Our regional health authority buys by open tender for its hospitals, where porters still carry blood tubes from wards to laboratories by hand.
We want a self-driving delivery robot with open trays to take over these runs.

1. Quantity and price: 300 a year. We aim at 9,000 euros each with battery, with all one-off tool costs spread over the first 300.
2. Load: two trays and a flat deck, 10 kg on each level, 30 kg in all. Each tray holds four of our tube racks, 154 x 204 mm. We need 200 mm clear above the deck and the lower tray.
3. Size: at most 500 mm wide, 600 mm long and 1,300 mm high, and 70 kg empty. It turns round within a 750 mm circle.
4. Duty: 1.2 m/s, and 9.5 hours on a charge.
5. Floors, fully loaded: ramps of 1:12 all day, one link ramp of 10 degrees for short runs, sills of 12 mm from rest and of 18 mm while moving slowly.
6. People: it sees them all round, and stops if its front touches something.
7. Stopping: a standing adult can reach the stop button, which works without software. From full speed and fully loaded, it stops within 0.5 m on the level. It holds on the link ramp without power. Staff can free it and push it away, even with a flat battery.
8. Docks: ours carry an infrared marker and two sprung contacts, 73 and 123 mm above the floor, 29.6 V and 6 A. The robot's own contacts must be dead off the dock.
9. Use: staff choose the destination on a touchscreen, standing.
10. Cleaning: daily wiping with disinfectant. A spilled tube stays in its tray.
11. Upkeep: battery and main fuses changed in 10 minutes with hand tools, the robot standing. For ten years, more than one workshop must be able to make the structural spares.

The designer's answer:

I start from the heaviest case: an estimated 59 kg of robot with 30 kg on it, 89 kg. On 1:12 the slope pulls with 73 N, and 2 % rolling resistance adds 17 N. On 10 degrees it is 152 + 17 = 169 N. These forces set the motors, the brakes and the grip.

**Grip for a robot that must turn on the spot**

Two driven wheels steer by their difference in speed. With the axle at the rear end, the front corners would sweep a circle of about 1 m. With the axle in the middle they stay within 326 mm of the centre, so the circle is 652 mm. The price is castors at both ends, six wheels in all, and on a rigid frame a sill would lift the driven ones.

Sprung drive wheels are the usual answer, but a spring set for 240 N still gives about 240 N under full load, and the 10 degree ramp would then need a friction of 169/240 = 0.70. I choose a rocker on each side instead. It carries the drive wheel and the front castor, and pivots 85 mm ahead of the axle. Of a centred load, 192/277 goes to the pivots and 68/153 of that to the drive wheels, 31 % in all. They carry about 240 N empty and 330 N full, and the ramp needs only about 0.5. Rubber stops limit the swing to 9.5 degrees up and 7 down, and a small hydraulic damper calms each rocker.

The rocker's beam is milled from 6061 aluminium, because axle seat, pivot bore and stop fork must agree. An 8 mm steel arm holds the castor. Two sintered bushes turn on a 12 mm shoulder screw between welded cheeks. Tyre and castor stand up to 52 mm outside the pivot, and the bushes' middles are 22 mm apart. At twice the static load, 540 N, the outer bush therefore takes up to 270 + 540 x 52/22 = 1,550 N, or 6.5 MPa on 12 x 20 mm, within the 10 MPa or so that sintered bronze bears at so slow a swing.

For the drive I buy 6.5 inch hub motors. A gearmotor beside the wheel would have to share the 73 mm between tyre and battery holder with the rocker, and would add a reducer to the price. Each hub motor gives 5 N m rated and 15 peak. The 1:12 ramp asks for 90 x 0.0825/2 = 3.7 N m per wheel, and the link ramp for 7.0. At 833 degrees a second the 165 mm tyre runs at 1.2 m/s.

**Stopping without software**

The stop button sits 953 mm high on the front column. Its two normally closed contacts each open one of two relays in series, and the first also feeds the brakes. Each hub has a spring-applied 10 N m brake. Together they hold 20/0.0825 = 242 N, 1.6 times the slope's pull on 10 degrees. If the tyres grip, 242/89 = 2.7 m/s² takes 0.26 m from 1.2 m/s, plus 0.05 m while the coils drop out. A button at the rear lifts the brakes from the battery. With a flat battery, two pull knobs lift them through Bowden cables, and a twist locks each knob out.

The bumper slides 10 mm on two ground pins and opens its switches in the first millimetre, at about 12 N. The switches are held closed at rest, so a broken wire also stops the robot.

**An open body over a slot for the lidar**

A lidar on the head would look over beds' feet and fallen objects. I put it in a 50 mm slot between base and deck, where only four 16 mm posts and a cable duct interrupt its view. The duct stands partly in one post's shadow. Two depth cameras look ahead, and a third camera finds the dock.

Above the deck, corner pillars would stand in the way of the racks. Two flat columns, front and rear, leave both long sides open. They are 24 mm deep, 263 mm wide at the foot for four M6 screws, and 116 mm at the waist. Both trays are screwed to both columns, so the four form a frame. A tray's hat-shaped support alone, with 100 N in mid-span, sees 11.1 N m/950 mm³ = 12 MPa; 5052 softened by welding yields at about 65.

The price decides how this body is made. Large moulded shells would need tools that 300 robots pay off badly, so deck and columns are laser-cut, folded or rolled and welded steel sheet, powder coated. Any sheet-metal shop can repeat them, which also serves the spares. Trays and top plate are 5052 aluminium: the 5 mm top plate weighs 2.9 kg, against 8.4 kg in steel of that thickness.

The base frame is 4 mm S235, laser cut, folded and welded, with the pivots reamed afterwards so that they line up. Only fascia, bumper and head housing are moulded, in ABS and in aluminium tools. They need draft, and walls of 2.5 to 3 mm. The shallow side covers are vacuum formed, the light guides printed, and the slot's floor is laser-cut ABS. Posts, bosses and pins are turned. The charging bars are milled brass on an acetal block.

**Power, cables and the way in**

An estimated average of 51 W for 9.5 hours is 485 Wh, so I buy a 25.6 V, 20 Ah lithium iron phosphate battery, 512 Wh. It lies low between the wheels and slides out to the rear. Driver, computers, sensors, castors and display are bought too; the power and control boards are our own. The charging bars feed the battery through diodes, so they are dead off the dock. A braking resistor on the steel floor takes the energy of a descent with a full battery.

Motor leads leave through the hollow axles and loop beside the battery with slack for the rockers. The upper harness crosses the slot in the duct, runs through the deck and climbs the front column.

The base is built and wired first, from its open sides and top. The finished upper body is then lowered on to it, and its posts are fixed with four nuts from below. Castors, battery and rear cover come last. Four screws open the rear cover, and battery and main fuses lie behind it.

**What holds and what doesn't**

- Price: not costed; parts, labour and tools have to be summed against the 9,000 euros. Sheet metal, direct drive and only three mouldings serve it.
- Load: met by calculation. Four racks take 308 x 408 mm, and the smaller tray is 368 x 438 mm inside. Clear heights are 230 and 227 mm. The deck's 1.5 mm sheet spans 180 mm between its beams: 100 N on a rack's width gives 4.5 N m/58 mm³ = 78 MPa, and DC01 yields at 140 or more.
- Size: met, 450 x 545 x 1,181 mm, turning in 652 mm. Mass: 59 kg estimated, to be weighed.
- Speed: met. Running time: 512/51 = 10.0 hours when new, to be tested; little is left for ageing. That average counts on stops: electronics and held brakes take 41 W, and rolling loaded at 1.2 m/s adds 17 x 1.2 = 20 W before losses. Driving without a break it lasts at most 512/61 = 8.4 hours, a miss, so a larger battery has to be sized.
- Ramps: met for motor and brake torque with the load centred; the tyres' grip is to be tested. With all 30 kg standing 100 mm forward, I estimate that an emergency stop tips the robot when it faces down 8 degrees or more. On the link ramp that is a miss, so loads must stand in the middle, and load cells under the four posts must keep the robot parked until they do.
- Sills: estimated at 14 mm from rest and 20 mm at 0.25 m/s, to be tested. On a slippery floor I expect only 8 mm from rest, which misses the 12. Drive wheels for that, 165 x 12/8 = 248 mm at the same friction, would reach into the lidar's slot, so when the drive wheels turn and the lidar sees no progress, the controller backs the robot off and takes the sill at 0.25 m/s. The run brings 89 x 0.25²/2 = 2.8 J, and the missing 4 mm takes 330 N x 4 mm = 1.3 J at the drive wheels; what the knock at the edge costs is to be tested. Whether a run-up may replace the start from rest must be asked of the buyer. An 18 mm sill on such a floor lacks 10 mm, or 330 N x 10 mm = 3.3 J, so at 0.25 m/s it is missed. The controller then tries again at 0.35 m/s, which brings 89 x 0.35²/2 = 5.5 J; that too is to be tested.
- Seeing people: missed, as the posts and the duct leave narrow blind angles, so it doesn't yet see all round. Close-range sensors on the base must cover them; their number, places and range have to be worked out. Sight in all other directions is to be tested.
- Touch: met between 40 and 124 mm above the floor, where the bumper stands foremost. An edge that meets only the body above it, such as a table top, or only the outer 30 mm at either side, isn't felt: missed there. Pressure-sensitive edges on fascia, side covers, deck, column, trays and head must stop it there; how far they must give, and how they fit round cameras and lights and within the size limit, has to be worked out. And 10 mm of stroke is no stopping distance at full speed, so lidar and cameras must slow the robot first.
- Stop: button height and independence from software are met. The distance is to be tested: braking unloads the drive wheels, and at a friction of 0.8 I estimate 0.35 m. Half a metre takes 89 x 1.2²/(2 x 0.45) = 142 N, so under a friction of 142/330 = 0.43 it is surely missed; brakes on the castors have to be worked out for such floors. With all 30 kg standing 50 to 100 mm forward, such a stop noses the body 8 to 10 degrees on to its stops. The load cells' limit has to be worked out as weight times distance, below 30 kg x 50 mm, so that a single rack at a tray's end, 2.5 kg x 117 mm, doesn't park the robot. Release without power: met. Freed on the link ramp, the loaded robot pulls with 152 - 17 = 135 N; a way to hold it has to be worked out.
- Dock: contact heights, 73 and 123 mm, and dead contacts met; docking itself to be tested.
- Screen: met, 10.1 inches, leaning back 23 degrees at about 1.1 m.
- Cleaning: the welded trays hold a spill 10 mm deep below their screw holes, met. Resistance to the disinfectant is to be tested.
- Upkeep: access is met, the 10 minutes are to be timed. Structural spares are met through common processes.

One more weak spot comes with the rockers. Empty, the robot starts to tilt forward when the top tray is pushed forward with an estimated 55 N, slowly, until it meets its stops. A stiffer suspension would stand firmer, and lose the grip at sills. Backward, at most 59 x 9.81 x 148/1,100 = 78 N at the screen tips the empty robot over its rear castors when their wheels are swung forward. Sideways it takes about as little. Someone leaning on it pushes harder, so castors and pivots must move outward, into the free 55 mm of length and 50 of width, with ballast if needed; the sizes, and the loss of grip, have to be worked out.

**Not yet drawn**

The model below lacks these changes:
- Wider stance, load cells, touch edges, close-range sensors, brakes on the castors and a way to hold the freed robot on the link ramp: no release without them, as people could be hurt.
- Larger battery, for the running time.

design.py (build123d, millimetres) builds the pieces and their assembly, and ends with product, the parts list, where each made piece names the folder of its shop programs. Its other words: bodies: what moves as one, the first standing still; joins: how the copies of a body hold; joints: a tree, each at 0 in the pose drawn; stops: copies that meet at the end of a range; loops: pins that close a linkage; couples: gears, screws, belts and cables; followers: pushed along until they touch; rolls: how it runs on the floor; springs: their two ends; cables: drawn only; order: each copy with the way it comes from, and how far; show: about six seconds of the product at work; along: threaded on before the wire is fixed; bends: pressed aside as the other moves; carries: the load of its use; yearly: how many are made in a year; spec: the ratings, loads, sizes and flows of such a product; drives: what moves each axis; tools: tool points with their payload; tolerances: datums, sizes and fits that matter, by piece. Part 1 of 4:

FILE: design.py
"""Hospital specimen delivery robot: a differential-drive base under a deck, two columns, two trays and a touchscreen.

The front is -y and the robot's left is +x; the origin lies on the floor under the middle of the wheel axle.
"""

import math
from functools import cache

from build123d import *


SIDES = (1, -1)  # left and right
ENDS = (-1, 1)  # front and rear
SHEET, BRACKET_T = 1.5, 2  # steel sheet of skins and of brackets; each is bent at a radius of its thickness
CLEARANCE = {3: 3.4, 4: 4.5, 5: 5.5, 6: 6.6, 8: 9}
PITCH = {3: 0.5, 4: 0.7, 5: 0.8, 6: 1, 8: 1.25, 10: 1.5}
CLINCH = {4: (5.4, 7.9, 2), 5: (6.4, 8.7, 2)}  # hole, body, height
WASHERS = {6: (12, 6.4, 1.6), 8: (16, 8.4, 1.6), 10: (20, 10.5, 2)}  # ISO 7089: outside, bore, thickness

# Frame
GROUND_CLEARANCE, FRAME_T = 35, 4
FRAME_Z = GROUND_CLEARANCE + FRAME_T
PLATE_W, PLATE_FRONT, PLATE_CORNER = 404, 250, (32, 40)
WELL_X, WELL_L = 129, 170
BRIDGE_Z, BRIDGE_W, BRIDGE_INNER, BRIDGE_EDGE, BRIDGE_SHOULDER, BRIDGE_OUTER = 130, 400, 94, 106, 205, 243
BRIDGE_TOP = BRIDGE_Z + FRAME_T
INNER_WEB_W, OUTER_WEB_W, REAR_WEB_X, RELIEF_W = 100, 156, (96, 174), 8
COVER_FLANGE_X, COVER_FLANGE_W, COVER_FLANGE_TOP = 178, 70, 187
REAR_EDGE_Y, REAR_FLANGE_W, REAR_FLANGE_TOP = 221, 28, 196
LEG_X, LEG_W, LEG_Y, EARTH_Z = 71, 26, 233, 106
FRONT_POST_X, REAR_POST_X, POST_Y, POST_D, TOMMY_HOLE = 150, 135, 124, 16, 4
POST_SPIGOT, POST_HOLE, POST_SLOT, STUD_L = (10, 3.5), 10.5, 12.5, 18

# Castors
CASTOR_X, FRONT_CASTOR_Y, REAR_CASTOR_Y, CASTOR_OPENING, CASTOR_SWAY = 135, -175, 170, 126, (-6, 14)
CASTOR_D, CASTOR_W, CASTOR_H, CASTOR_TRAIL = 75, 25, 100, 22
CASTOR_PLATE, CASTOR_HOLES, CASTOR_T = (77, 67), (61.5, 51.5), 2.5
CASTOR_HUB, CASTOR_AXLE, CASTOR_RACE, CASTOR_RACE_H = 32, 8, 50, 9
CASTOR_BOSS_D, CASTOR_BOSS_L, CASTOR_BOSS_SPIGOT, CASTOR_BOSS_TAP = 16, BRIDGE_Z - CASTOR_H, (10, 3), 12

# Hub motors
TYRE_D, TYRE_W, TRACK = 165, 50, 312
AXLE_Z = TYRE_D / 2
RIM_D, MAGNET_D, STATOR_D, STACK_L, AIR_GAP = 126, 116, 108, 26, 0.5
STATOR_SLOTS, MAGNETS, TOOTH_W, YOKE_D = 27, 30, 5, 72
HUB_BEARING, HUB_BEARING_Z = (17, 35, 10), 17  # 6003
AXLE_D, AXLE_FLATS, AXLE_BORE, AXLE_END = 16, 14, 8, 70
BRAKE_D, BRAKE_L, BRAKE_Z, BRAKE_PLATE_T, BRAKE_DISC_T, BRAKE_GAP, BRAKE_COVER_D, BRAKE_COVER_T = 94, 19, 26, 2, 3, 0.15, 104, 2

# Hand release of the brakes: a knob at the rear pulls each brake's cam lever through a Bowden cable, and a twist locks it there
LEVER_R, LEVER_T, LEVER_SWING, ANCHOR_Y, ANCHOR_T, ANCHOR_BARREL = 62, 3, 18, 45, 4, (8, 14)
LEVER_X = TRACK / 2 + BRAKE_Z + BRAKE_L + ANCHOR_T / 2
KNOB_AT, KNOB_D, KNOB_RISE, KNOB_STROKE, KNOB_THREAD, KNOB_BARREL_L = (164, 169), 18, 15, 20, 10, 40
SHEATH_D, WIRE_D = 5, 1.5

# Suspension: the rear castors stand under the frame. On each side a damped rocker carries the drive wheel and the front
# castor. The drive wheels press with 240 N empty and 330 N with 30 kg; at a sill their pull lifts the castors and adds to that load,
# so the robot climbs 14 mm from rest and 20 mm at 0.25 m/s. The pivots lie high, so that braking doesn't tip the body forward
ROCKER_X, PIVOT_Y, PIVOT_Z = 104, -85, 120
BUMP_ANGLE, DROOP_ANGLE = 9.5, 7  # the wheel up on a 20 mm sill, and down at the foot of a 10 degree ramp
PIVOT_D, PIVOT_L, PIVOT_THREAD, END_PLAY = 12, 50, (10, 16), 0.4
BUSH_D, BUSH_L, BUSH_FLANGE, BUSH_FLANGE_T = 18, 20, 24, 3
CHEEK_Y, CHEEK_FOOT_Y, CHEEK_KNEES, CHEEK_EAR = (-124, -62), -94, (50, 85), 16
CHEEK_TAB, CHEEK_TABS_Y, TAB_PLAY = (10, 3), (-70, -115), 0.2  # in the bottom plate, in the front bridge
CARRIER_W, CARRIER_Y, CARRIER_R = PIVOT_L - 2 * (FRAME_T + BUSH_FLANGE_T) - END_PLAY, (-139, 72), 4
CARRIER_ABOVE, CARRIER_BELOW, CARRIER_CHIN, HEEL_R, HEEL_BLEND = CASTOR_H - AXLE_Z, 17.5, (24, 15), 14, 8.5
CAP_L, CAP_T, CAP_HOLES, CAP_GAP, CAP_TAP_DEPTH = 40, 10, (20, 26), 0.5, 12
NOTCH_L, GROOVE_W, NOTCH_Z = CAP_L + 2, AXLE_D + 0.1, AXLE_FLATS / 2 - CAP_GAP
ARM_W, ARM_T, ARM_Y, ARM_PAD_L, ARM_HOLE, ARM_TAP_DEPTH = 39, 8, -108, 72, (8.5, -128), 15
ROD_Y, ROD_D, ROD_TAP_DEPTH, FORK_W, FORK_Y, RUBBER_D, RUBBER_BORE = 50, 12, 12, 15, 41, 24, 12.1
DAMPER_D, DAMPER_TUBE, DAMPER_ROD_D, DAMPER_STROKE = 15.6, (14, 76), 6, (-11, 14)  # set to 3 N at 1 mm/s
DAMPER_FOOT_Y, DAMPER_EYE = -86, (23, 72)  # its front ball stands on the bottom plate, its rear one on the carrier's side
BALL_D, BALL_H, BALL_NECK, BALL_HEXAGON, BALL_THREAD, SOCKET_D = 8, 19, 5, (10, 12), 11, 13

# Battery and electronics
BATTERY, BATTERY_FRONT, BATTERY_PLAY = (110, 262, 86), -62, 0.5
BATTERY_REAR = BATTERY_FRONT + BATTERY[1]
BATTERY_SOCKETS = {"power": (-36, 65), "CAN": (36, 65)}  # x and height, on its rear face
CLAMP_W, CLAMP_H = BATTERY[0] + 2 * (BATTERY_PLAY + BRACKET_T), BATTERY[2] + BATTERY_PLAY + BRACKET_T
CLAMP_L, CLAMP_FOOT, CLAMP_LIP, CLAMP_HOLES = 130, 20, (44, 25), (136, 90)
CLAMP_Y = BATTERY_FRONT + BRACKET_T + CLAMP_L / 2
RETAINER_W, RETAINER_H, RETAINER_Z = 108, 28, 58
PAD, PAD_T, PAD_SQUEEZE = (90, 24, 5), 10, 3
PAD_Y = BATTERY_REAR + PAD_T - PAD_SQUEEZE
MOTOR_LEAD_D, MOTOR_LEAD_X, LEAD_CLIP_X, LEAD_CLIP_Y = 7, 63, 44, 48
LEAD_CLIP_W, LEAD_CLIP_BAND, LEAD_CLIP_LINER, LEAD_CLIP_ARM, LEAD_CLIP_END = 12, 0.8, 1.5, 12, 18
LEAD_CLIP_R, LEAD_CLIP_T = MOTOR_LEAD_D / 2 + LEAD_CLIP_LINER + LEAD_CLIP_BAND, 2 * LEAD_CLIP_BAND + 0.2
LOWER_STANDOFF, UPPER_STANDOFF, STANDOFF_X, STANDOFF_Y = 50, 40, 86, 195
SHELF_Z = BRIDGE_TOP + LOWER_STANDOFF
SHELF_TOP = SHELF_Z + BRACKET_T
SHELF_W, SHELF_REAR, SHELF_NOTCH, SHELF_EAR = 190, 207, (84, 24), (118, 64)
TIE_SLOT, TIE_SLOT_X, TIE_SLOTS_Y = (6, 3), 89, (-170, -90, -45, 172)
VENT, VENT_PITCH, VENTS = (50, 6), 12, 9
LUG_T, LUG_REACH, LUG_BARREL = 0.75, 11, 3.3
DRIVER, DRIVER_Y, DRIVER_HOLES = (150, 97, 31), 160, (140, 44)
COMPUTER, COMPUTER_Y, COMPUTER_HOLES = (150, 90, 42), -178, (140, 44)
CASE_EAR = 11
# Sockets lie in the sides of their cases, with room for plug and hand: the way each faces, its place along that side, and its height
DRIVER_SOCKETS = {"left motor": ("front", LEAD_CLIP_X, 12), "right motor": ("front", -LEAD_CLIP_X, 12), "power": ("right", -36, 14), "CAN": ("left", -35, 16), "battery CAN": ("left", 14, 16)}
COMPUTER_SOCKETS = {"left camera": ("left", -32, 30), "docking camera": ("left", -32, 14), "network": ("left", 8, 16), "power": ("left", 30, 30), "right camera": ("right", -32, 30), "lidar": ("right", 8, 16), "CAN": ("right", 30, 30)}
RESISTOR, RESISTOR_Y, RESISTOR_HOLES, RESISTOR_FOOT_T, RESISTOR_BODY_W = (98, 47.5, 26), -170, (58, 37), 3.5, 27
DRIVER_HOLE, LEAD_HOLE, LEAD_HOLE_AT, RESISTOR_LEAD_D = 10, 16, (-64, -122), 4
COUPLER, COUPLER_AT, COUPLER_HOLES = (16, 34, 17), (118, 165), 27
BOARD_T, BOARD_R, BOARD_STANDOFF, BOARD_INSET = 1.6, 3, 8, 5
BOARD_Z = SHELF_Z + BOARD_STANDOFF
POWER_BOARD, POWER_BOARD_Y, PLUG_POSTS = (160, 130), 135, [(19, 44), (-75, 0), (75, 0), (4, 0)]
CONTROL_BOARD, CONTROL_BOARD_Y = (100, 70), -110
POWER_SOCKETS = {"battery": (-54, 49), "charge": (7, 52), "head": (27, 56), "buttons": (40, 55), "stop": (55, 56)}  # at the rear edge, with the fuses
POWER_SOCKETS |= {"drives": (-65, -16), "computer": (71, 15), "left brake": (66, -44), "right brake": (-66, -44), "link": (46, -24), "resistor": (6, -51)}
SOCKET_PEGS, PEG_D = {"head": (0, 4.3), "buttons": (0, 5.8), "computer": (4.3, 0)}, 3  # Micro-Fit 3.0: from the pins to the peg
CONTROL_SOCKETS = {"link": (0, 29), "driver": (30, 29), "computer": (0, -29), "left bumper": (16, -29), "right bumper": (-16, -29), "left light": (31, -29), "right light": (-31, -29)}
LIDAR_W, LIDAR_BASE_H, LIDAR_D, LIDAR_H, LIDAR_HOLES = 77, 14, 70, 39, 54
LIDAR_BRACKET_W, LIDAR_BRACKET_H, LIDAR_FOOT, LIDAR_FOOT_HOLES = 88, 24, 18, (108, 56)

# Base covers
BASE_BOTTOM, BASE_TOP, WALL, DRAFT = 40, 230, 3, 1.5
FASCIA_FRONT, FASCIA_BACK, FASCIA_R, FASCIA_W, FASCIA_CORNER, NOSE_R = -278, -218, 620, 392, 10, 14
ARCH_W, ARCH_TOP, ARCH_R = 368, 128, 6
POCKET_START, POCKET_ANGLE, POCKET_R, POCKET_FLOOR = (35, -277), 28, 12, 193
POCKET_ROWS = ((184, 127, 142), (196, 129, 147), (208, 130, 153), (220, 131, 167), (234, 132, 188))  # height, x of the valley, x of the mouth
POCKET_MOUTH_Y, POCKET_BLEND = -265, 5
CAMERA, CAMERA_ALONG, CAMERA_Z, CAMERA_HOLES, CAMERA_TAB_W = (82, 20, 24), 43, 209, 40, 56
WINDOW = (67, 20)
DOCK_Z, DOCK_FUNNEL, DOCK_HOLE, DOCK_DEPTH, DOCK_CASE, DOCK_TAB_Y = 152, 36, 17, 6, (30, 11), -254
LIGHT_PATH, LIGHT_RADII = ((83, 177), (152, 177), (166, 208), (180, 220)), (20, 26)
LIGHT_W, LIGHT_FLANGE_W, LIGHT_FLANGE_T, LED_T = 5, 9, 2.5, 2
FASCIA_BOSSES, BOSS_D = ((122, 152), (167, 179)), 9
SIDE_X, SIDE_R, SIDE_WALL, SIDE_EDGE_R = 222.5, 3700, 2.6, 8
SIDE_RIM, SIDE_KNEE, SIDE_TUCK = (197, 234), (216.5, 210), (90, 12)
RAIL_X, RAIL_L, RAIL_T, RAIL_HOLE, COVER_LUG_L, LUG_SLOT = 184, 330, 8, (192, 152), 60, (11, 7.4)
SLOT_COVER_T, SLOT_SEAM_Y, SLOT_SEAM_W, SLOT_PLAY = BASE_TOP - SHELF_TOP - UPPER_STANDOFF, 115, 0.5, 1
REAR_FLAT, REAR_WING, REAR_HOLES = 182, 13, ((164, 152), (164, 186))
CONTACT, CONTACT_Z, CONTACT_PITCH, CONTACT_HOLES, CONTACT_SUNK, CONTACT_TAP_DEPTH = (90, 16, 10), 98, 50, 48, 4, 5.5
CONTACT_R, CONTACT_BEVEL, CONTACT_PLAY = 3, 1, 0.3
TERMINAL_SPACER, TERMINAL_HOLE = (7, 4.3, 7), 8
CONTACT_BLOCK, CONTACT_BLOCK_R, CONTACT_BLOCK_HOLES, SMALL_INSERT_SEAT = (110, 80, 8), 6, (90, 16), 6

# Bumper
BUMPER_FRONT, BUMPER_BACK, BUMPER_R, BUMPER_W, BUMPER_H, BUMPER_Z, BUMPER_CORNER = -287, -257, 780, 388, 84, 82, 14
BUMPER_TRAVEL, RIB_T, RIB_PITCH = 10, 1.6, 20
BAR, BAR_T, BAR_Y, BAR_HOLE_X = (230, 36), 8, -270, 80
SLIDE_BUSH_D, SLIDE_FLANGE, SLIDE_FLANGE_T = 12, 18, 1
STRIKER_BAR, STRIKER_BAR_BELOW, STRIKER_BAR_EAR, STRIKER_BAR_Y = (92, 75), 11, 20, SLIDE_FLANGE_T - BRIDGE_INNER
PIN_X, PIN_Y, PIN_D, PIN_TAP_DEPTH = 36, BAR_Y + BAR_T, 9.9, 14
PIN_SEAT, PIN_SPIGOT = 7, (6.97, 6)  # H7 in the bar
PIN_L = STRIKER_BAR_Y - PIN_Y
BUMPER_SPRING = dict(wire=0.9, outer=13, active_coils=4, free_length=25, fitted_length=18)  # 0.8 N/mm, 5.7 N fitted
BUFFER_D, BUFFER_TIP, BUFFER_H, BUFFER_STUD, BUFFER_PLATE_T, BUFFER_X = 20, 16.8, 15, 18, 1.5, 60  # they take the last 6 mm of the stroke
SWITCH, SWITCH_HOLES, SWITCH_X, SWITCH_Y = (27.8, 15.9, 10.3), (22.2, 10.3), 26, -112  # V3 microswitch
PLUNGER_X, PLUNGER_TIP, PLUNGER_TRAVEL = 6.3, 10.75, 2.2
PLUNGER_PUSH, STRIKER_L = 1.7, 20  # at rest the striker holds the plunger so far in; the switch opens in the first millimetre of the stroke

# Deck
DECK_W, DECK_L, DECK_CHAMFER, DECK_BOTTOM, DECK_TOP = 450, 496, 40, 280, 400
DECK_FLANGE_W, BUTTON_X, BUTTON_Z, BUTTON_D = 330, 20, 312, 19
TOP_PLATE_Z, TOP_PLATE_T = 281, 5
BEAM_X, BEAM_L, BEAM_T, BEAM_FLANGES, BEAM_HOLE_X, BEAM_HOLES_Y = 90, 488, 3, (30, 26), 76, (-210, -70, 70, 210)
DUCT_D, DUCT_WALL, DUCT_L, DUCT_AT, HARNESS_HOLE = 40, 2, 55, (165, 136), 32
SPEAKER, SPEAKER_X, SPEAKER_HOLES = (34, 70, 17), 160, 80

# Columns
COLUMN_Y, COLUMN_DEPTH, WAIST_W, WAIST_Z, FLARE_R = 246, 24, 116, 880, 1600
COLUMN_ROOM = COLUMN_DEPTH - 2 * SHEET
COLUMN_MID = COLUMN_Y - COLUMN_DEPTH / 2
REAR_COLUMN_TOP, NECK_SEAM = 940, 932
FOOT_T, FOOT_HOLES_X, CABLE_SLOT = 6, (-104, -45, 45, 104), (50, 13)
COLUMN_BOSS_D, COLUMN_BOSS_TAP = 10, 12.5
STOP_Z, STOP_D, STOP_HEAD, STOP_HEAD_H, STOP_RISE, STOP_TRAVEL, STOP_DEEP = 953, 16, 27, 19, 29, 4, 14

# Trays and their load
TRAY_L, TRAY_R, TRAY_H, TRAY_T, TRAY_RIM_T = 2 * (COLUMN_Y - COLUMN_DEPTH), 40, 30, 2, 3
LOWER_TRAY, UPPER_TRAY = dict(width=410, z=646, screw_x=51), dict(width=374, z=891, screw_x=45)
SUPPORT_W, SUPPORT_H, SUPPORT_FLANGE = 60, 16, 16
TRAY_SCREWS = [(s * tray["screw_x"], tray["z"] + TRAY_H / 2) for tray in (LOWER_TRAY, UPPER_TRAY) for s in SIDES]
FOOT_COVER_SCREWS, NECK_COVER_SCREWS = [(s * 40, 430) for s in SIDES], [(s * 45, 965) for s in SIDES]
RACK, RACK_PLACES, TUBES, TUBE_PITCH = (154, 204, 23), ((72, 44), (-86, 84)), (8, 11), 17.5
TUBE_D, TUBE_H, CAP_D, CAP_H = 13, 59, 16.5, 20

# Head
HEAD_W, HEAD_H, HEAD_DEPTH, HEAD_R, HEAD_WALL, HEAD_EDGE_R, HEAD_LEAN = 266, 180, 40, 15, 2.5, 6, 23
HEAD = Pos(0, -213.5, 1098.5) * Rot(90 - HEAD_LEAN, 0, 0)  # x across the screen, y up it, z out of its middle
SCREEN, GLASS_T, GLASS_INSET = (217, 136), 2, 0.5
GASKET_W, GASKET_T, GASKET_SQUEEZE = 5, 2, 0.6
HEAD_RIM = GLASS_T + GASKET_T - GASKET_SQUEEZE
PANEL, PANEL_BACK, PANEL_HOLES = (236, 152), 10, (220, 136)
VESA, HEAD_BRACKET_T, NECK_HOLE, HEAD_CABLE_HOLE, HEAD_CABLE_DEPTH = 75, 3, 16, 21, 18  # VESA 75
HEAD_BOARD, HEAD_BOARD_HOLES, HEAD_BOARD_DEPTH = (120, 80), (112, 72), 28
HEAD_SOCKETS = {"network": (0, 16, 13), "power": (-18, 9, 8), "left speaker": (18, 7, 6), "right speaker": (-32, 7, 6)}  # x, width, height
HEAD_SEAT = HEAD_H / 2 + 0.3 + HEAD_BRACKET_T
HEAD_SEAT_PLANE = Plane(HEAD * Location(Plane((0, -HEAD_SEAT, 0), z_dir=(0, 1, 0))))

UP, DOWN = (Align.CENTER, Align.CENTER, Align.MIN), (Align.CENTER, Align.CENTER, Align.MAX)


def tan(degrees):
    return math.tan(math.radians(degrees))


def grid(dx, dy, x=0, y=0):
    """The four corners of a hole pattern."""
    return [(x + i * dx / 2, y + j * dy / 2) for i in SIDES for j in ENDS]


def mirrored(points):
    return [(s * x, y) for s in SIDES for x, y in points]


def board_holes(size, y=0):
    """One in each corner; the power board has more, beside its plugs."""
    return grid(size[0] - 2 * BOARD_INSET, size[1] - 2 * BOARD_INSET, 0, y) + [(u, y + v) for u, v in PLUG_POSTS if size == POWER_BOARD]


def across(y):
    """The upright plane at y, with x and z as its axes; it faces forward."""
    return Plane.XZ.offset(-y)


def rounded_outline(points, radii, plane=Plane.XY):
    """A polygon with a radius, or 0, at each corner."""
    with BuildSketch(plane) as outline:
        Polygon(*points, align=None)
        for point, radius in zip(points, radii):
            if radius:
                fillet(outline.vertices().sort_by_distance(point)[0], radius)
    return outline.sketch


def bent_section(plane, middle, t, r=None):
    """The section of sheet that is folded along a middle line, with r inside each bend."""
    r = t if r is None else r
    points = [Vector(p) for p in middle]
    ways = [(b - a).normalized() for a, b in zip(points, points[1:])]
    corners, radii = [], []
    for side in SIDES:
        edge = []
        for point, before, after in zip(points, [ways[0], *ways], [*ways, ways[-1]]):
            out = Vector(-(before + after).Y, (before + after).X) / (1 + before.dot(after))
            turn = before.cross(after).Z * side
            edge.append((point + out * side * t / 2, 0 if abs(turn) < 1e-6 else r if turn > 0 else r + t))
        corners += [tuple(p) for p, _ in edge[::-side]]
        radii += [radius for _, radius in edge[::-side]]
    return rounded_outline(corners, radii, plane)


def flange_section(root, out, toward, t, height):
    """A square flange: it leaves the sheet's middle plane at root, heading out, and ends height from that plane."""
    plane = Plane(root, x_dir=out, z_dir=Vector(out).cross(Vector(toward)))
    return bent_section(plane, [(-1, 0), (1.5 * t, 0), (1.5 * t, height)], t)


def hat_section(plane, width, height, foot, t):
    """A hat that stands on its two feet, width and height outside."""
    x = (width - t) / 2
    half = [(width / 2 + foot, t / 2), (x, t / 2), (x, height - t / 2)]
    return bent_section(plane, half + [(-u, v) for u, v in half[::-1]], t)


def octagon(inset):
    """The deck's outline, so far inside its skin."""
    x, y, c = DECK_W / 2 - inset, DECK_L / 2 - inset, DECK_CHAMFER - inset * (2 - math.sqrt(2))
    return [(x - c, y), (x, y - c), (x, c - y), (x - c, -y), (c - x, -y), (-x, c - y), (-x, y - c), (c - x, y)]


def column_half_width(z, inset=0):
    return WAIST_W / 2 + FLARE_R - math.sqrt((FLARE_R + inset) ** 2 - (z - WAIST_Z) ** 2)


def under_head(y):
    """The height of the head bracket's underside."""
    return HEAD_SEAT_PLANE.origin.Z - (y - HEAD_SEAT_PLANE.origin.Y) * tan(HEAD_LEAN)


def camera_place(side):
    """The middle of a depth camera's front, just behind the wall of its pocket; it looks along its -y."""
    wall = Pos(side * POCKET_START[0], POCKET_START[1], CAMERA_Z) * Rot(0, 0, side * POCKET_ANGLE)
    return wall * Pos(side * CAMERA_ALONG, WALL + 0.5, 0)


def rocker_face(z, y, angle):
    """How high a level face of the rocker, at rest at z, stands at y once its wheel has risen by this angle."""
    return PIVOT_Z + (z - PIVOT_Z) / math.cos(math.radians(angle)) + (y - PIVOT_Y) * tan(angle)


def socket_place(size, side, along, height):
    """A socket's mouth in the side of a finned case; its z points out."""
    x, y = size[0] / 2 - CASE_EAR, size[1] / 2
    place, out = {"left": ((x, along), (1, 0, 0)), "right": ((-x, along), (-1, 0, 0)), "front": ((along, -y), (0, -1, 0))}[side]
    return Location(Plane((*place, height), x_dir=Vector(0, 0, 1).cross(Vector(out)), z_dir=out))


CASTORS = mirrored([(CASTOR_X, FRONT_CASTOR_Y), (CASTOR_X, REAR_CASTOR_Y)])
FRONT_CASTOR_SCREWS, REAR_CASTOR_SCREWS = [[hole for x, y in CASTORS[end::2] for hole in grid(*CASTOR_HOLES, x, y)] for end in (0, 1)]
POSTS, STANDOFFS = mirrored([(FRONT_POST_X, -POST_Y), (REAR_POST_X, POST_Y)]), grid(2 * STANDOFF_X, 2 * STANDOFF_Y)
PEGS, RAIL_SCREWS = grid(2 * RAIL_HOLE[0], 2 * RAIL_HOLE[1]), mirrored([(RAIL_HOLE[0], end * RAIL_HOLE[1]) for end in (-1, 0, 1)])
FRONT_PAIR, REAR_PAIR = slice(0, 4, 2), slice(1, 4, 2)  # of four such places
RODS, ARM_HOLES, KNOBS = mirrored([(ROCKER_X, ROD_Y)]), mirrored([ARM_HOLE]), mirrored([KNOB_AT])
DAMPER_X, RESISTOR_SCREWS = ROCKER_X - CARRIER_W / 2 - BALL_H, grid(*RESISTOR_HOLES, 0, RESISTOR_Y)
DAMPER_FEET = mirrored([(DAMPER_X, DAMPER_FOOT_Y)])
DAMPER_RUN = Vector(0, *DAMPER_EYE) - Vector(0, DAMPER_FOOT_Y, FRAME_Z + BALL_H)
CHEEKS_X = [s * (ROCKER_X + u * (PIVOT_L - FRAME_T) / 2) for s in SIDES for u in SIDES]
STOP_EDGE_Y = ROD_Y + math.sqrt(RUBBER_D**2 - FORK_W**2) / 2  # where the fork's prongs first meet the rubber stops
DROOP_STOP_T = round(rocker_face(AXLE_Z - CARRIER_BELOW, STOP_EDGE_Y, -DROOP_ANGLE) - FRAME_Z, 1)
BUMP_STOP_L = round(SHELF_Z - rocker_face(CASTOR_H, STOP_EDGE_Y, BUMP_ANGLE), 1)
CLAMP_SCREWS, RETAINER_SCREWS = grid(*CLAMP_HOLES, 0, CLAMP_Y), mirrored([(LEG_X, RETAINER_Z)])
COUPLER_SCREWS = [(COUPLER_AT[0] + s * COUPLER_HOLES / 2, COUPLER_AT[1]) for s in SIDES]
BOARD_SCREWS = board_holes(POWER_BOARD, POWER_BOARD_Y) + board_holes(CONTROL_BOARD, CONTROL_BOARD_Y)
SWITCH_SCREWS = mirrored([(SWITCH_X + s * SWITCH_HOLES[0] / 2, SWITCH_Y - s * SWITCH_HOLES[1] / 2) for s in SIDES])
PINS, BAR_SCREWS, BUFFERS = [mirrored([(x, BUMPER_Z)]) for x in (PIN_X, BAR_HOLE_X, BUFFER_X)]
STRIKER_X, STRIKER_Z = SWITCH_X + PLUNGER_X, BRIDGE_TOP + SWITCH[2] / 2
COVER_SCREWS = TRAY_SCREWS + FOOT_COVER_SCREWS


# ---------------------------------------------------------------- frame and suspension


def make_bottom_plate():
    x, (cx, cy), well = PLATE_W / 2, PLATE_CORNER, WELL_L / 2
    half = [(x - cx, -PLATE_FRONT), (x, cy - PLATE_FRONT), (x, -well), (WELL_X, -well), (WELL_X, well), (x, well), (x, BRIDGE_OUTER - cy), (x - cx, BRIDGE_OUTER)]
    with BuildPart() as plate:
        with BuildSketch() as outline:
            Polygon(*half, *[(-u, v) for u, v in half[::-1]], align=None)
            fillet(outline.vertices(), 8)
            with Locations(*CASTORS[REAR_PAIR]):
                Circle(CASTOR_OPENING / 2, mode=Mode.SUBTRACT)
            with Locations(*mirrored([(CASTOR_X, FRONT_CASTOR_Y + sum(CASTOR_SWAY) / 2)])):
                SlotCenterToCenter(CASTOR_SWAY[1] - CASTOR_SWAY[0], CASTOR_OPENING, rotation=90, mode=Mode.SUBTRACT)
            with Locations(*RODS, *DAMPER_FEET):
                Circle(CLEARANCE[6] / 2, mode=Mode.SUBTRACT)
            with Locations(*CLAMP_SCREWS):
                Circle(CLEARANCE[5] / 2, mode=Mode.SUBTRACT)
            with Locations(*[(u, CHEEK_TABS_Y[0]) for u in CHEEKS_X]):
                Rectangle(FRAME_T + TAB_PLAY, CHEEK_TAB[0] + TAB_PLAY, mode=Mode.SUBTRACT)
            with Locations(*RESISTOR_SCREWS):  # the powder is masked under the resistor
                Circle(4 / 2, mode=Mode.SUBTRACT)  # M4
        extrude(amount=FRAME_T)
    return plate.part


def make_front_bridge():
    """It stands on the four pivot cheeks and on two webs, which guide the bumper; two flanges rise for the fascia."""
    t, middle = FRAME_T, BRIDGE_Z + FRAME_T / 2
    x, inner, outer = BRIDGE_W / 2, BRIDGE_INNER + 2 * t, BRIDGE_OUTER - 2 * t
    tongue, flange = OUTER_WEB_W / 2, COVER_FLANGE_X - COVER_FLANGE_W
    half = [(INNER_WEB_W / 2, -inner), (INNER_WEB_W / 2, -BRIDGE_EDGE), (x, -BRIDGE_EDGE), (x, -BRIDGE_SHOULDER), (COVER_FLANGE_X, 2 * t - outer), (COVER_FLANGE_X, -outer)]
    half += [(flange, -outer), (flange, RELIEF_W - outer), (tongue, RELIEF_W - outer), (tongue, -outer)]
    radii = [0, 2, 6, 6, 0, 0, 0, 3, 3, 0]
    with BuildPart() as bridge:
        extrude(rounded_outline(half + [(-u, v) for u, v in half[::-1]], radii + radii[::-1], Plane.XY.offset(BRIDGE_Z)), t, dir=(0, 0, 1))
        extrude(flange_section((0, -inner, middle), (0, 1, 0), (0, 0, -1), t, middle - FRAME_Z), INNER_WEB_W / 2, both=True)
        extrude(flange_section((0, -outer, middle), (0, -1, 0), (0, 0, -1), t, middle - FRAME_Z), tongue, both=True)
        for s in SIDES:
            root = (s * (flange + COVER_FLANGE_X) / 2, -outer, middle)
            extrude(flange_section(root, (0, -1, 0), (0, 0, 1), t, COVER_FLANGE_TOP - middle), COVER_FLANGE_W / 2, both=True)
        fillet(bridge.edges().filter_by(Axis.Y).group_by(Axis.Z)[-1], 5)
        with BuildSketch(Plane.XY.offset(BRIDGE_Z)):
            for places, d in ((POSTS[FRONT_PAIR], POST_HOLE), (RESISTOR_SCREWS, DRIVER_HOLE), ([LEAD_HOLE_AT], LEAD_HOLE)):
                with Locations(*places):
                    Circle(d / 2)
            with Locations(*STANDOFFS[FRONT_PAIR], *PEGS[FRONT_PAIR], *grid(*COMPUTER_HOLES, 0, COMPUTER_Y)):
                Circle(4 / 2)  # M4
            with Locations(*SWITCH_SCREWS):
                Circle(3 / 2)  # M3
            with Locations(*[(u, CHEEK_TABS_Y[1]) for u in CHEEKS_X]):
                Rectangle(t + TAB_PLAY, CHEEK_TAB[0] + TAB_PLAY)
        extrude(amount=t, mode=Mode.SUBTRACT)
        with BuildSketch(across(-BRIDGE_OUTER)):
            with Locations(*mirrored(FASCIA_BOSSES)):
                Circle(CLEARANCE[4] / 2)
            with Locations(*BUFFERS):
                Circle(6 / 2)  # M6
        extrude(amount=-t, mode=Mode.SUBTRACT)
        with BuildSketch(across(0)), Locations(*PINS):  # H7, through both webs, in line
            Circle(SLIDE_BUSH_D / 2)
        extrude(amount=BRIDGE_OUTER, mode=Mode.SUBTRACT)
    return bridge.part


def make_rear_bridge():
    """It stands on two webs and two legs, between which the battery slides out, and carries the rear castors; two flanges rise for the rear cover."""
    t, middle, x, rear = FRAME_T, BRIDGE_Z + FRAME_T / 2, BRIDGE_W / 2, REAR_EDGE_Y
    inner, outer, leg, flange = BRIDGE_INNER + 2 * t, BRIDGE_OUTER - 2 * t, LEG_Y - 2 * t, COVER_FLANGE_X - REAR_FLANGE_W
    half = [(REAR_WEB_X[0], BRIDGE_EDGE), (REAR_WEB_X[0], inner), (REAR_WEB_X[1], inner), (REAR_WEB_X[1], BRIDGE_EDGE)]
    half += [(x, BRIDGE_EDGE), (x, BRIDGE_SHOULDER), (COVER_FLANGE_X, outer - 2 * t), (COVER_FLANGE_X, outer), (flange, outer), (flange, rear)]
    half += [(LEG_X + LEG_W / 2, rear), (LEG_X + LEG_W / 2, leg), (LEG_X - LEG_W / 2, leg), (LEG_X - LEG_W / 2, rear)]
    radii = [2, 0, 0, 2, 6, 6, 0, 0, 0, 3, 2, 0, 0, 2]
    with BuildPart() as bridge:
        extrude(rounded_outline(half + [(-u, v) for u, v in half[::-1]], radii + radii[::-1], Plane.XY.offset(BRIDGE_Z)), t, dir=(0, 0, 1))
        for s in SIDES:
            extrude(flange_section((s * sum(REAR_WEB_X) / 2, inner, middle), (0, -1, 0), (0, 0, -1), t, middle - FRAME_Z), (REAR_WEB_X[1] - REAR_WEB_X[0]) / 2, both=True)
            extrude(flange_section((s * LEG_X, leg, middle), (0, 1, 0), (0, 0, -1), t, middle - FRAME_Z), LEG_W / 2, both=True)
            extrude(flange_section((s * (flange + COVER_FLANGE_X) / 2, outer, middle), (0, 1, 0), (0, 0, 1), t, REAR_FLANGE_TOP - middle), REAR_FLANGE_W / 2, both=True)
        fillet(bridge.edges().filter_by(Axis.Y).group_by(Axis.Z)[-1], 5)
        with BuildSketch(Plane.XY.offset(BRIDGE_Z)):
            with Locations(*POSTS[REAR_PAIR]):  # slots take up the scatter between the two bridges
                SlotOverall(POST_SLOT, POST_HOLE, rotation=90)
            with Locations(*REAR_CASTOR_SCREWS):
                Circle((CASTOR_BOSS_SPIGOT[0] + TAB_PLAY) / 2)
            with Locations(*STANDOFFS[REAR_PAIR], *PEGS[REAR_PAIR], *grid(*DRIVER_HOLES, 0, DRIVER_Y)):
                Circle(4 / 2)  # M4
            with Locations(*COUPLER_SCREWS):
                Circle(3 / 2)  # M3
        extrude(amount=t, mode=Mode.SUBTRACT)
        with BuildSketch(across(BRIDGE_OUTER)):
            with Locations(*mirrored(REAR_HOLES), (LEG_X, EARTH_Z)):  # the powder is masked round the last, for the earth lead
                Circle(4 / 2)  # M4
            with Locations(*RETAINER_SCREWS):
                Circle(5 / 2)  # M5
            with Locations(*KNOBS):
                Circle((KNOB_THREAD + 0.5) / 2)
        extrude(amount=BRIDGE_OUTER - LEG_Y + t, mode=Mode.SUBTRACT)
    return bridge.part


def make_pivot_cheek():
    """Two of them hold a rocker's pivot; tabs place it in the bottom plate and in the front bridge, and its foot clears the castor."""
    (front, rear), (tab_l, tab_h), top = CHEEK_Y, CHEEK_TAB, PIVOT_Z + CHEEK_EAR
    outline = [(rear, FRAME_Z), (rear, top), (PIVOT_Y - CHEEK_EAR + top - BRIDGE_Z, top), (PIVOT_Y - CHEEK_EAR, BRIDGE_Z), (front, BRIDGE_Z)]
    outline += [(front, CHEEK_KNEES[1]), (CHEEK_FOOT_Y, CHEEK_KNEES[0]), (CHEEK_FOOT_Y, FRAME_Z)]
    with BuildPart() as cheek:
        with BuildSketch(Plane.YZ):
            add(rounded_outline(outline, [0, CHEEK_EAR, 6, 0, 0, 6, 6]))
            with Locations(*zip(CHEEK_TABS_Y, (FRAME_Z, BRIDGE_Z))):
                Rectangle(tab_l, 2 * tab_h)
            with Locations((PIVOT_Y, PIVOT_Z)):
                Circle(PIVOT_D / 2, mode=Mode.SUBTRACT)  # H7, in line through the frame
        extrude(amount=FRAME_T / 2, both=True)
    return cheek.part


def tapped_hole(d, depth):
    """Half the section of a blind tapped hole that goes in along -z: the thread, then the tap drill with its point."""
    core = (d - PITCH[d]) / 2
    drilled = depth + 3 * PITCH[d]
    return rounded_outline([(0, 0), (d / 2, 0), (d / 2, -depth), (core, -depth), (core, -drilled), (0, -drilled - core / tan(59))], [], Plane.XZ)


def stud_end(d, spigot, spigot_l):
    """Half the section of a bar's end that rises from its shoulder at z = 0: a spigot, a relief and a threaded stud."""
    r, root, start, lead = spigot / 2, d / 2 - 0.8 * PITCH[d], spigot_l + 2 * PITCH[d], 0.8 * PITCH[d]
    section = [(0, 0), (r, 0), (r, spigot_l - 0.3), (r - 0.3, spigot_l), (root, spigot_l), (root, start), (d / 2, start), (d / 2, STUD_L - lead), (root, STUD_L), (0, STUD_L)]
    return rounded_outline(section, [], Plane.XZ)


def make_castor_boss():
    """It hangs from the rear bridge, plug-welded at its spigot, and takes one screw of a rear castor."""
    with BuildPart() as boss:
        Cylinder(CASTOR_BOSS_D / 2, CASTOR_BOSS_L, align=DOWN)
        chamfer(boss.edges().sort_by(Axis.Z)[0], 0.5)
        Cylinder(CASTOR_BOSS_SPIGOT[0] / 2, CASTOR_BOSS_SPIGOT[1], align=UP)
        revolve(Pos(0, 0, -CASTOR_BOSS_L) * Rot(180, 0, 0) * tapped_hole(6, CASTOR_BOSS_TAP), mode=Mode.SUBTRACT)
    return boss.part


def make_post():
    """Its studs lead it into the bridge and the top plate, and its spigots place it; a pin through its cross hole holds it against the nuts."""
    length = TOP_PLATE_Z - BRIDGE_TOP
    with BuildPart() as post:
        Cylinder(POST_D / 2, length, align=UP)
        chamfer(post.edges().filter_by(GeomType.CIRCLE), 0.3)
        for end in (Pos(0, 0, length), Rot(180, 0, 0)):
            revolve(end * stud_end(8, *POST_SPIGOT))
        with Locations(Pos(0, 0, length / 2) * Rot(90, 0, 0)):
            Cylinder(TOMMY_HOLE / 2, 2 * POST_D, mode=Mode.SUBTRACT)
    return post.part


def make_stop_rod():
    """It stands free in the rocker's fork, centres both rubber stops and carries the equipment plate."""
    length = SHELF_Z - FRAME_Z
    with BuildPart() as rod:
        Cylinder(ROD_D / 2, length, align=UP)
        chamfer(rod.edges().filter_by(GeomType.CIRCLE), 0.5)
        for end in (Pos(0, 0, length), Rot(180, 0, 0)):
            revolve(end * tapped_hole(6, ROD_TAP_DEPTH), mode=Mode.SUBTRACT)
        with Locations(Pos(0, 0, length / 2) * Rot(90, 0, 0)):  # for a pin that holds it while its screws are tightened
            Cylinder(TOMMY_HOLE / 2, 2 * ROD_D, mode=Mode.SUBTRACT)
    return rod.part


def carrier_outline():
    """The carrier seen from its side, about the wheel's axle: a beam with a chin that clears the castor, and a heel round the pivot."""
    (nose, tail), (chin_l, chin_h), pivot = CARRIER_Y, CARRIER_CHIN, PIVOT_Z - AXLE_Z
    beam = [(nose, CARRIER_ABOVE), (nose, chin_h - CARRIER_BELOW), (nose + chin_l, -CARRIER_BELOW), (tail, -CARRIER_BELOW), (tail, CARRIER_ABOVE)]
    heel = [(PIVOT_Y + HEEL_R, CARRIER_ABOVE), (PIVOT_Y + HEEL_R, pivot), (PIVOT_Y - HEEL_R, pivot), (PIVOT_Y - HEEL_R, CARRIER_ABOVE)]
    with BuildSketch() as outline:
        add(rounded_outline(beam + heel, [1, CARRIER_R, CARRIER_R, CARRIER_R, CARRIER_R, HEEL_BLEND, 0, 0, HEEL_BLEND]))
        with Locations((PIVOT_Y, pivot)):
            Circle(HEEL_R)
    return outline.sketch


def make_wheel_carrier():
    """The rocker's beam: a nose for the castor's arm, the pivot, the axle's seat, and a fork for the stops."""
    tail = CARRIER_Y[1]
    with BuildPart() as carrier:
        extrude(Plane.YZ * carrier_outline(), CARRIER_W / 2, both=True)
        with BuildSketch(Plane.YZ):
            with Locations((PIVOT_Y, PIVOT_Z - AXLE_Z)):
                Circle(BUSH_D / 2)  # H7
            with Locations((DAMPER_EYE[0], DAMPER_EYE[1] - AXLE_Z)):
                Circle(CLEARANCE[6] / 2)
        extrude(amount=CARRIER_W, both=True, mode=Mode.SUBTRACT)
        chamfer(carrier.edges().filter_by(GeomType.CIRCLE).filter_by(lambda e: abs(e.radius - BUSH_D / 2) < 0.01), 0.5)
        with BuildSketch(), Locations((0, tail)):
            SlotCenterToCenter(2 * (tail - FORK_Y), FORK_W, rotation=90)
        extrude(amount=CARRIER_W, both=True, mode=Mode.SUBTRACT)
        with Locations((0, 0, NOTCH_Z)):
            Box(CARRIER_W, NOTCH_L, CARRIER_ABOVE, align=UP, mode=Mode.SUBTRACT)
        with Locations((0, 0, -AXLE_FLATS / 2)):  # the axle lies here on its lower flat
            Box(CARRIER_W, GROOVE_W, AXLE_FLATS, align=UP, mode=Mode.SUBTRACT)
        with Locations((0, 0, NOTCH_Z)), Locations(*grid(*CAP_HOLES)):
            Cylinder(5 / 2, CAP_TAP_DEPTH, align=DOWN, mode=Mode.SUBTRACT)  # M5
            Hole((5 - PITCH[5]) / 2)
        for x, y in ARM_HOLES:
            revolve(Pos(x, y, CARRIER_ABOVE) * tapped_hole(8, ARM_TAP_DEPTH), Axis((x, y, 0), (0, 0, 1)), mode=Mode.SUBTRACT)
    return carrier.part


def make_castor_arm():
    """It carries the left front castor on the carrier's nose; turned over, it carries the right one."""
    x, castor, (front, rear) = ARM_W / 2, CASTOR_X - ROCKER_X, [FRONT_CASTOR_Y + end * ARM_PAD_L / 2 for end in ENDS]
    edge = castor + CASTOR_PLATE[0] / 2
    with BuildPart() as arm:
        with BuildSketch() as outline:
            Polygon((-x, ARM_Y), (-x, front), (edge, front), (edge, rear), (x, rear), (x, ARM_Y), align=None)
            fillet(outline.vertices(), 6)
            with Locations(*ARM_HOLES):
                Circle(CLEARANCE[8] / 2, mode=Mode.SUBTRACT)
            with Locations(*grid(*CASTOR_HOLES, castor, FRONT_CASTOR_Y)):
                Circle(6 / 2, mode=Mode.SUBTRACT)  # M6
        extrude(amount=ARM_T / 2, both=True)
    return arm.part


def make_axle_cap():
    with BuildPart() as cap:
        with BuildSketch():
            RectangleRounded(CARRIER_W, CAP_L, 4)
            with Locations(*grid(*CAP_HOLES)):
                Circle(CLEARANCE[5] / 2, mode=Mode.SUBTRACT)
        extrude(amount=CAP_T)
    return cap.part


def ring(outer, bore, height):
    with BuildPart() as part:
        Cylinder(outer / 2, height, align=UP)
        Hole(bore / 2)
    return part.part


def make_bumper_spring():
    s = BUMPER_SPRING
    return ring(s["outer"], s["outer"] - 2 * s["wire"], s["fitted_length"])


def make_droop_stop():
    return ring(RUBBER_D, RUBBER_BORE, DROOP_STOP_T)


def make_bump_stop():
    return ring(RUBBER_D, RUBBER_BORE, BUMP_STOP_L)


def make_bumper_pin():
    """Its spigot places it in the bumper's bar; its rear end floats on the striker bar until it lies in its bushes."""
    with BuildPart() as pin:
        Cylinder(PIN_D / 2, PIN_L, align=UP)
        chamfer(pin.edges().sort_by(Axis.Z)[-1], 0.5)
        revolve(Rot(180, 0, 0) * stud_end(6, *PIN_SPIGOT))
        revolve(Pos(0, 0, PIN_L) * tapped_hole(6, PIN_TAP_DEPTH), mode=Mode.SUBTRACT)
    return pin.part


def make_bumper_bar():
    """Its reamed seats set the two pins' spacing; it backs the bumper's ribs and lands on the buffers."""
    with BuildPart() as bar:
        with BuildSketch():
            RectangleRounded(*BAR, 5)
            for x, d in ((PIN_X, PIN_SEAT), (BAR_HOLE_X, CLEARANCE[4])):
                with GridLocations(2 * x, 0, 2, 1):
                    Circle(d / 2, mode=Mode.SUBTRACT)
        extrude(amount=BAR_T)
        chamfer(bar.edges().filter_by(GeomType.CIRCLE).filter_by(lambda e: abs(e.radius - PIN_SEAT / 2) < 0.01).group_by(Axis.Z)[0], 0.3)
    return bar.part


def make_striker_bar():
    """On the pins' rear ends, it keeps the bumper in against its springs; its two ears carry the strikers."""
    x, top = STRIKER_BAR[0] / 2, STRIKER_BAR[1] - STRIKER_BAR_BELOW
    half = [(x, -STRIKER_BAR_BELOW), (x, top), (x - STRIKER_BAR_EAR, top), (x - STRIKER_BAR_EAR, STRIKER_BAR_BELOW)]
    with BuildPart() as bar:
        with BuildSketch():
            add(rounded_outline(half + [(-u, v) for u, v in half[::-1]], [5] * 8))
            for x, y, d in ((PIN_X, 0, CLEARANCE[6]), (STRIKER_X, STRIKER_Z - BUMPER_Z, 4)):  # the last is M4
                with Locations(*mirrored([(x, y)])):
                    Circle(d / 2, mode=Mode.SUBTRACT)
        extrude(amount=FRAME_T)
    return bar.part


def make_battery_clamp():
    """The battery slides into it from the rear, up to its lip."""
    t, (lip_w, lip_h) = BRACKET_T, CLAMP_LIP
    with BuildPart() as clamp:
        extrude(hat_section(Plane.XZ, CLAMP_W, CLAMP_H, CLAMP_FOOT, t), CLAMP_L / 2, both=True)
        extrude(flange_section((0, -CLAMP_L / 2, CLAMP_H - t / 2), (0, -1, 0), (0, 0, -1), t, lip_h), lip_w / 2, both=True)
        with Locations(*grid(*CLAMP_HOLES)):
            Hole(CLINCH[5][0] / 2)
        with Locations(*mirrored([(LEAD_CLIP_X - LEAD_CLIP_ARM, LEAD_CLIP_Y - CLAMP_Y)])):  # for the studs of the motor leads' clips
            Hole(5 / 2)
    return clamp.part


def make_battery_retainer():
    """Screwed to the rear bridge's legs, it presses the battery forward through its pad."""
    with BuildPart() as retainer:
        extrude(hat_section(Plane.XZ, RETAINER_W, LEG_Y + BRACKET_T - PAD_Y, LEG_X + LEG_W / 2 - RETAINER_W / 2, BRACKET_T), RETAINER_H / 2, both=True)
        with GridLocations(2 * LEG_X, 0, 2, 1):
            Hole(CLEARANCE[5] / 2)
    return retainer.part


def make_battery_pad():
    with BuildPart() as pad:
        with BuildSketch():
            RectangleRounded(*PAD)
        extrude(amount=PAD_T)
    return pad.part


def make_equipment_plate():
    t, x, (notch_x, notch_y), (ear_x, ear_y) = BRACKET_T, SHELF_W / 2, SHELF_NOTCH, SHELF_EAR
    tab = lambda s, along: (camera_place(s) * Pos(s * along, CAMERA[1] + 2 * t, 0)).position
    outer, inner = tab(1, CAMERA_TAB_W / 2), tab(1, -CAMERA_TAB_W / 2)
    dock_x, dock_y = DOCK_CASE[0] / 2, DOCK_TAB_Y + 2 * t
    half = [(x, SHELF_REAR), (x, ear_y), (ear_x, ear_y), (ear_x, notch_y), (notch_x, notch_y), (notch_x, -notch_y), (x, -notch_y), (x, -SHELF_REAR)]  # the notch opens the way to the axle cap
    back = Vector(0, 6).rotate(Axis.Z, POCKET_ANGLE)
    half += [(p.X, p.Y) for p in (outer + back, outer, inner, inner + back)] + [(dock_x, inner.Y + back.Y), (dock_x, dock_y)]
    radii = [8, 8, 8, 8, 4, 4, 4, 8, 0, 0, 0, 0, 2, 0]
    with BuildPart() as plate:
        extrude(rounded_outline(half + [(-u, v) for u, v in half[::-1]], radii + radii[::-1]), t, dir=(0, 0, 1))
        for s in SIDES:  # the depth cameras' tabs
            root, out = tab(s, 0), Vector(0, -1).rotate(Axis.Z, s * POCKET_ANGLE)
            extrude(flange_section((root.X, root.Y, t / 2), out, (0, 0, 1), t, CAMERA_Z + 8 - SHELF_Z), CAMERA_TAB_W / 2, both=True)
            with Locations(Pos(0, 0, -SHELF_Z) * camera_place(s) * Pos(0, CAMERA[1], 0) * Rot(90, 0, 0)), GridLocations(CAMERA_HOLES, 0, 2, 1):
                Cylinder(CLEARANCE[3] / 2, 3 * t, mode=Mode.SUBTRACT)
        extrude(flange_section((0, dock_y, t / 2), (0, -1, 0), (0, 0, -1), t, SHELF_Z - DOCK_Z + DOCK_CASE[0] / 2), dock_x, both=True)
        with BuildSketch(across(DOCK_TAB_Y)), Locations((0, DOCK_Z - SHELF_Z)):
            with GridLocations(DOCK_CASE[0] - 10, 0, 2, 1):
                Circle(CLEARANCE[3] / 2)
            Circle(4)
        extrude(amount=-t, mode=Mode.SUBTRACT)
        with BuildSketch():
            for places, d in ((RODS, CLEARANCE[6]), (STANDOFFS, CLEARANCE[4]), (BOARD_SCREWS, 4.2), (grid(*LIDAR_FOOT_HOLES), CLINCH[4][0])):
                with Locations(*places):
                    Circle(d / 2)
            with Locations(*mirrored([(TIE_SLOT_X, y) for y in TIE_SLOTS_Y])):  # for cable ties
                SlotOverall(*TIE_SLOT, rotation=90)
            with Locations((0, COMPUTER_Y)), GridLocations(VENT_PITCH, 0, VENTS, 1):  # over the computer's fins
                SlotOverall(*VENT, rotation=90)
        extrude(amount=t, mode=Mode.SUBTRACT)
    return plate.part


def make_lidar_bracket():
    with BuildPart() as bracket:
        extrude(hat_section(Plane.XZ, LIDAR_BRACKET_W, LIDAR_BRACKET_H, LIDAR_FOOT, BRACKET_T), LIDAR_W / 2, both=True)
        with Locations(*grid(LIDAR_HOLES, LIDAR_HOLES)):
            Hole(CLEARANCE[3] / 2)
        with Locations(*grid(*LIDAR_FOOT_HOLES)):
            Hole(CLEARANCE[4] / 2)
    return bracket.part

def bare_board(size, pegs=()):
    with BuildPart() as board:
        with BuildSketch():
            RectangleRounded(*size, BOARD_R)
            with Locations(*board_holes(size)):
                Circle(3.2 / 2, mode=Mode.SUBTRACT)
            for peg in pegs:
                with Locations(peg):
                    Circle(PEG_D / 2, mode=Mode.SUBTRACT)
        extrude(amount=BOARD_T)
    return board.part


def make_power_board():
    return bare_board(POWER_BOARD, [Vector(POWER_SOCKETS[name]) + Vector(peg) for name, peg in SOCKET_PEGS.items()])


def make_control_board():
    return bare_board(CONTROL_BOARD)


# ---------------------------------------------------------------- base covers


@cache
def front_drum(inset, front=FASCIA_FRONT, radius=FASCIA_R):
    """All that lies behind the curved front, or behind a face so far inside it."""
    with BuildPart() as drum:
        with BuildSketch(), Locations((0, front + radius)):
            Circle(radius - inset)
        extrude(amount=DECK_BOTTOM)
    return drum.part


@cache
def camera_pocket(grow):
    """The left camera's scoop: a flat wall, a round valley, and a cheek that flares upward beside the light."""
    wall_y = lambda x: POCKET_START[1] + (x - POCKET_START[0]) * tan(POCKET_ANGLE) + grow / math.cos(math.radians(POCKET_ANGLE))
    sections = []
    for z, valley, mouth in POCKET_ROWS:
        run = Vector(mouth - valley, POCKET_MOUTH_Y - wall_y(valley) + grow).normalized()
        valley, mouth = valley + 0.9 * grow, mouth + 1.5 * grow
        end = Vector(mouth, POCKET_MOUTH_Y) + run * 8
        corners = [(10, wall_y(10)), (valley, wall_y(valley)), (end.X, end.Y), (end.X, -300), (10, -300)]
        sections.append(rounded_outline(corners, [0, POCKET_R + grow], Plane.XY.offset(z)))
    with BuildPart() as pocket:
        loft(sections)
        split(bisect_by=Plane((0, wall_y(POCKET_ROWS[0][1]), POCKET_FLOOR - grow), z_dir=(0, -tan(4), 1)))
        fillet(pocket.faces().sort_by(Axis.Z)[0].edges().sort_by(Axis.Y)[-3:], POCKET_BLEND + grow)
    return pocket.part


@cache
def fascia_body(inset):
    """The fascia's outer shape as one solid, or with its wall as the inset the room inside."""
    x, depth = FASCIA_W / 2 - inset, FASCIA_BACK - FASCIA_FRONT + 0.3
    front, top = FASCIA_FRONT - 0.3 + inset, BASE_TOP - inset
    bottom = BASE_BOTTOM - 2 * inset
    with BuildPart() as body:
        with BuildSketch() as plan:
            Polygon((-x, FASCIA_BACK), (depth * tan(3) - x, FASCIA_FRONT - 1), (x - depth * tan(3), FASCIA_FRONT - 1), (x, FASCIA_BACK), align=None)
            with Locations((0, FASCIA_FRONT + FASCIA_R)):
                Circle(FASCIA_R - inset, mode=Mode.INTERSECT)
            fillet(plan.vertices().group_by(Axis.Y)[0], FASCIA_CORNER - inset)
        extrude(amount=BASE_TOP + 1)
        side = [(FASCIA_BACK, bottom), (FASCIA_BACK, top), (front, top - depth * tan(DRAFT)), (front, bottom + depth * tan(3))]
        extrude(rounded_outline(side, [0, 0, NOSE_R - inset], Plane.YZ), FASCIA_W, both=True, mode=Mode.INTERSECT)
        add([camera_pocket(inset), camera_pocket(inset).mirror(Plane.YZ)], mode=Mode.SUBTRACT)
        with Locations(across(FASCIA_FRONT + DOCK_DEPTH + inset) * Pos(0, DOCK_Z)):  # the docking camera's funnel
            Cone(DOCK_HOLE / 2 + 1 + inset / 2, DOCK_FUNNEL / 2 + 1.5 + 1.9 * inset, DOCK_DEPTH + 1 + inset, align=UP, mode=Mode.SUBTRACT)
        if not inset:  # behind the bumper's ends the corners stand back for its stroke
            with BuildSketch(across(BUMPER_BACK + BUMPER_TRAVEL + 1)), Locations(*mirrored([(FASCIA_W / 2, ARCH_TOP)])):
                Rectangle(FASCIA_W - ARCH_W + 2 * ARCH_R, ARCH_TOP, align=(Align.CENTER, Align.MAX))
            extrude(amount=BUMPER_TRAVEL, taper=-4, mode=Mode.SUBTRACT)
    return body.part


def light_outline(side, width):
    """A band of this width along the light's S."""
    with BuildSketch(across(FASCIA_FRONT - 2)) as band:
        with BuildLine() as path:
            Polyline([(side * x, z) for x, z in LIGHT_PATH])
            for (x, z), radius in zip(LIGHT_PATH[1:], LIGHT_RADII):
                fillet(path.vertices().sort_by_distance((side * x, z))[0], radius)
            offset(amount=width / 2)
        make_face()
    return band.sketch


def light_layer(side, width, start, end):
    """That band between two depths under the fascia's front."""
    with BuildPart() as layer:
        extrude(light_outline(side, width), 45, dir=(0, 1, 0))
        add(front_drum(start), mode=Mode.INTERSECT)
        add(front_drum(end), mode=Mode.SUBTRACT)
    return layer.part


@cache
def fascia_hollow():
    """All that the mould's core leaves free: the room round the bosses, the bumper's arch and the windows."""
    with BuildPart() as hollow:
        add(fascia_body(WALL))
        with Locations(across(-BRIDGE_OUTER)), Locations(*mirrored(FASCIA_BOSSES)):
            Cone(BOSS_D / 2, BOSS_D / 2 + 0.4, 35, align=UP, mode=Mode.SUBTRACT)
        for x, z in mirrored(FASCIA_BOSSES):  # seats for M4 inserts, cored on down to the wall
            reach = -BRIDGE_OUTER - FASCIA_FRONT - (FASCIA_R - math.sqrt(FASCIA_R**2 - x**2)) - WALL
            with Locations(across(-BRIDGE_OUTER) * Pos(x, z)):
                Cylinder(5 / 2, 9, align=UP)
                if reach > 12:
                    Cone(4.6 / 2, 3.8 / 2, reach, align=UP)
        with BuildSketch(across(FASCIA_FRONT - 2)):
            with Locations((0, ARCH_TOP)):
                RectangleRounded(ARCH_W, ARCH_TOP, ARCH_R, align=(Align.CENTER, Align.MAX))
            with Locations((0, DOCK_Z)):
                Circle(DOCK_HOLE / 2)
            with Locations(*mirrored([(camera_place(1).position.X + 2, CAMERA_Z)])):
                SlotOverall(*WINDOW)
        extrude(amount=-50)
        for s in SIDES:
            add(light_layer(s, LIGHT_W, -1, WALL + 1))
    return hollow.part


def make_fascia():
    with BuildPart() as fascia:
        add(fascia_body(0))
        add(fascia_hollow(), mode=Mode.SUBTRACT)
    return fascia.part


def light_guide(side):
    with BuildPart() as guide:
        add(light_layer(side, LIGHT_W - 0.4, -0.3, WALL + 1))
        add(light_layer(side, LIGHT_FLANGE_W, WALL + 0.05, WALL + LIGHT_FLANGE_T))
    return guide.part


def make_left_light_guide():
    return light_guide(1)


def make_right_light_guide():
    with BuildPart() as guide:
        mirror(light_guide(1), Plane.YZ)
    return guide.part


@cache
def bumper_body(inset):
    """The bumper as one solid, or the room inside it; its z is measured from the floor."""
    depth = BUMPER_BACK - BUMPER_FRONT + 1
    with BuildPart() as body:
        with BuildSketch(across(BUMPER_BACK)), Locations((0, BUMPER_Z)):
            RectangleRounded(BUMPER_W - 2 * inset, BUMPER_H - 2 * inset, BUMPER_CORNER - inset)
        extrude(amount=depth, taper=DRAFT)
        add(front_drum(inset, BUMPER_FRONT, BUMPER_R), mode=Mode.INTERSECT)
        fillet(body.faces().sort_by(SortBy.AREA).filter_by(GeomType.CYLINDER)[-1].edges(), 4 - inset)
    return body.part


@cache
def bumper_hollow():
    # The room inside the bumper, round the ribs and bosses that lie on its bar
    depth = BAR_Y - BUMPER_FRONT - 1
    to_wall = BAR_Y - BUMPER_FRONT - BUMPER_R + math.sqrt((BUMPER_R - WALL) ** 2 - BAR_HOLE_X**2)
    with BuildPart() as hollow:
        add(bumper_body(WALL))
        with BuildSketch(across(BAR_Y)), Locations((0, BUMPER_Z)), GridLocations(0, RIB_PITCH, 1, 2):
            Rectangle(BUMPER_W, RIB_T)
        extrude(amount=depth, taper=-0.5, mode=Mode.SUBTRACT)
        with Locations(across(BAR_Y)), Locations(*BAR_SCREWS):
            Cone(BOSS_D / 2, BOSS_D / 2 + 0.3, depth, align=UP, mode=Mode.SUBTRACT)
            Cylinder(5 / 2, to_wall - 0.3, align=UP)  # M4 inserts
    return hollow.part
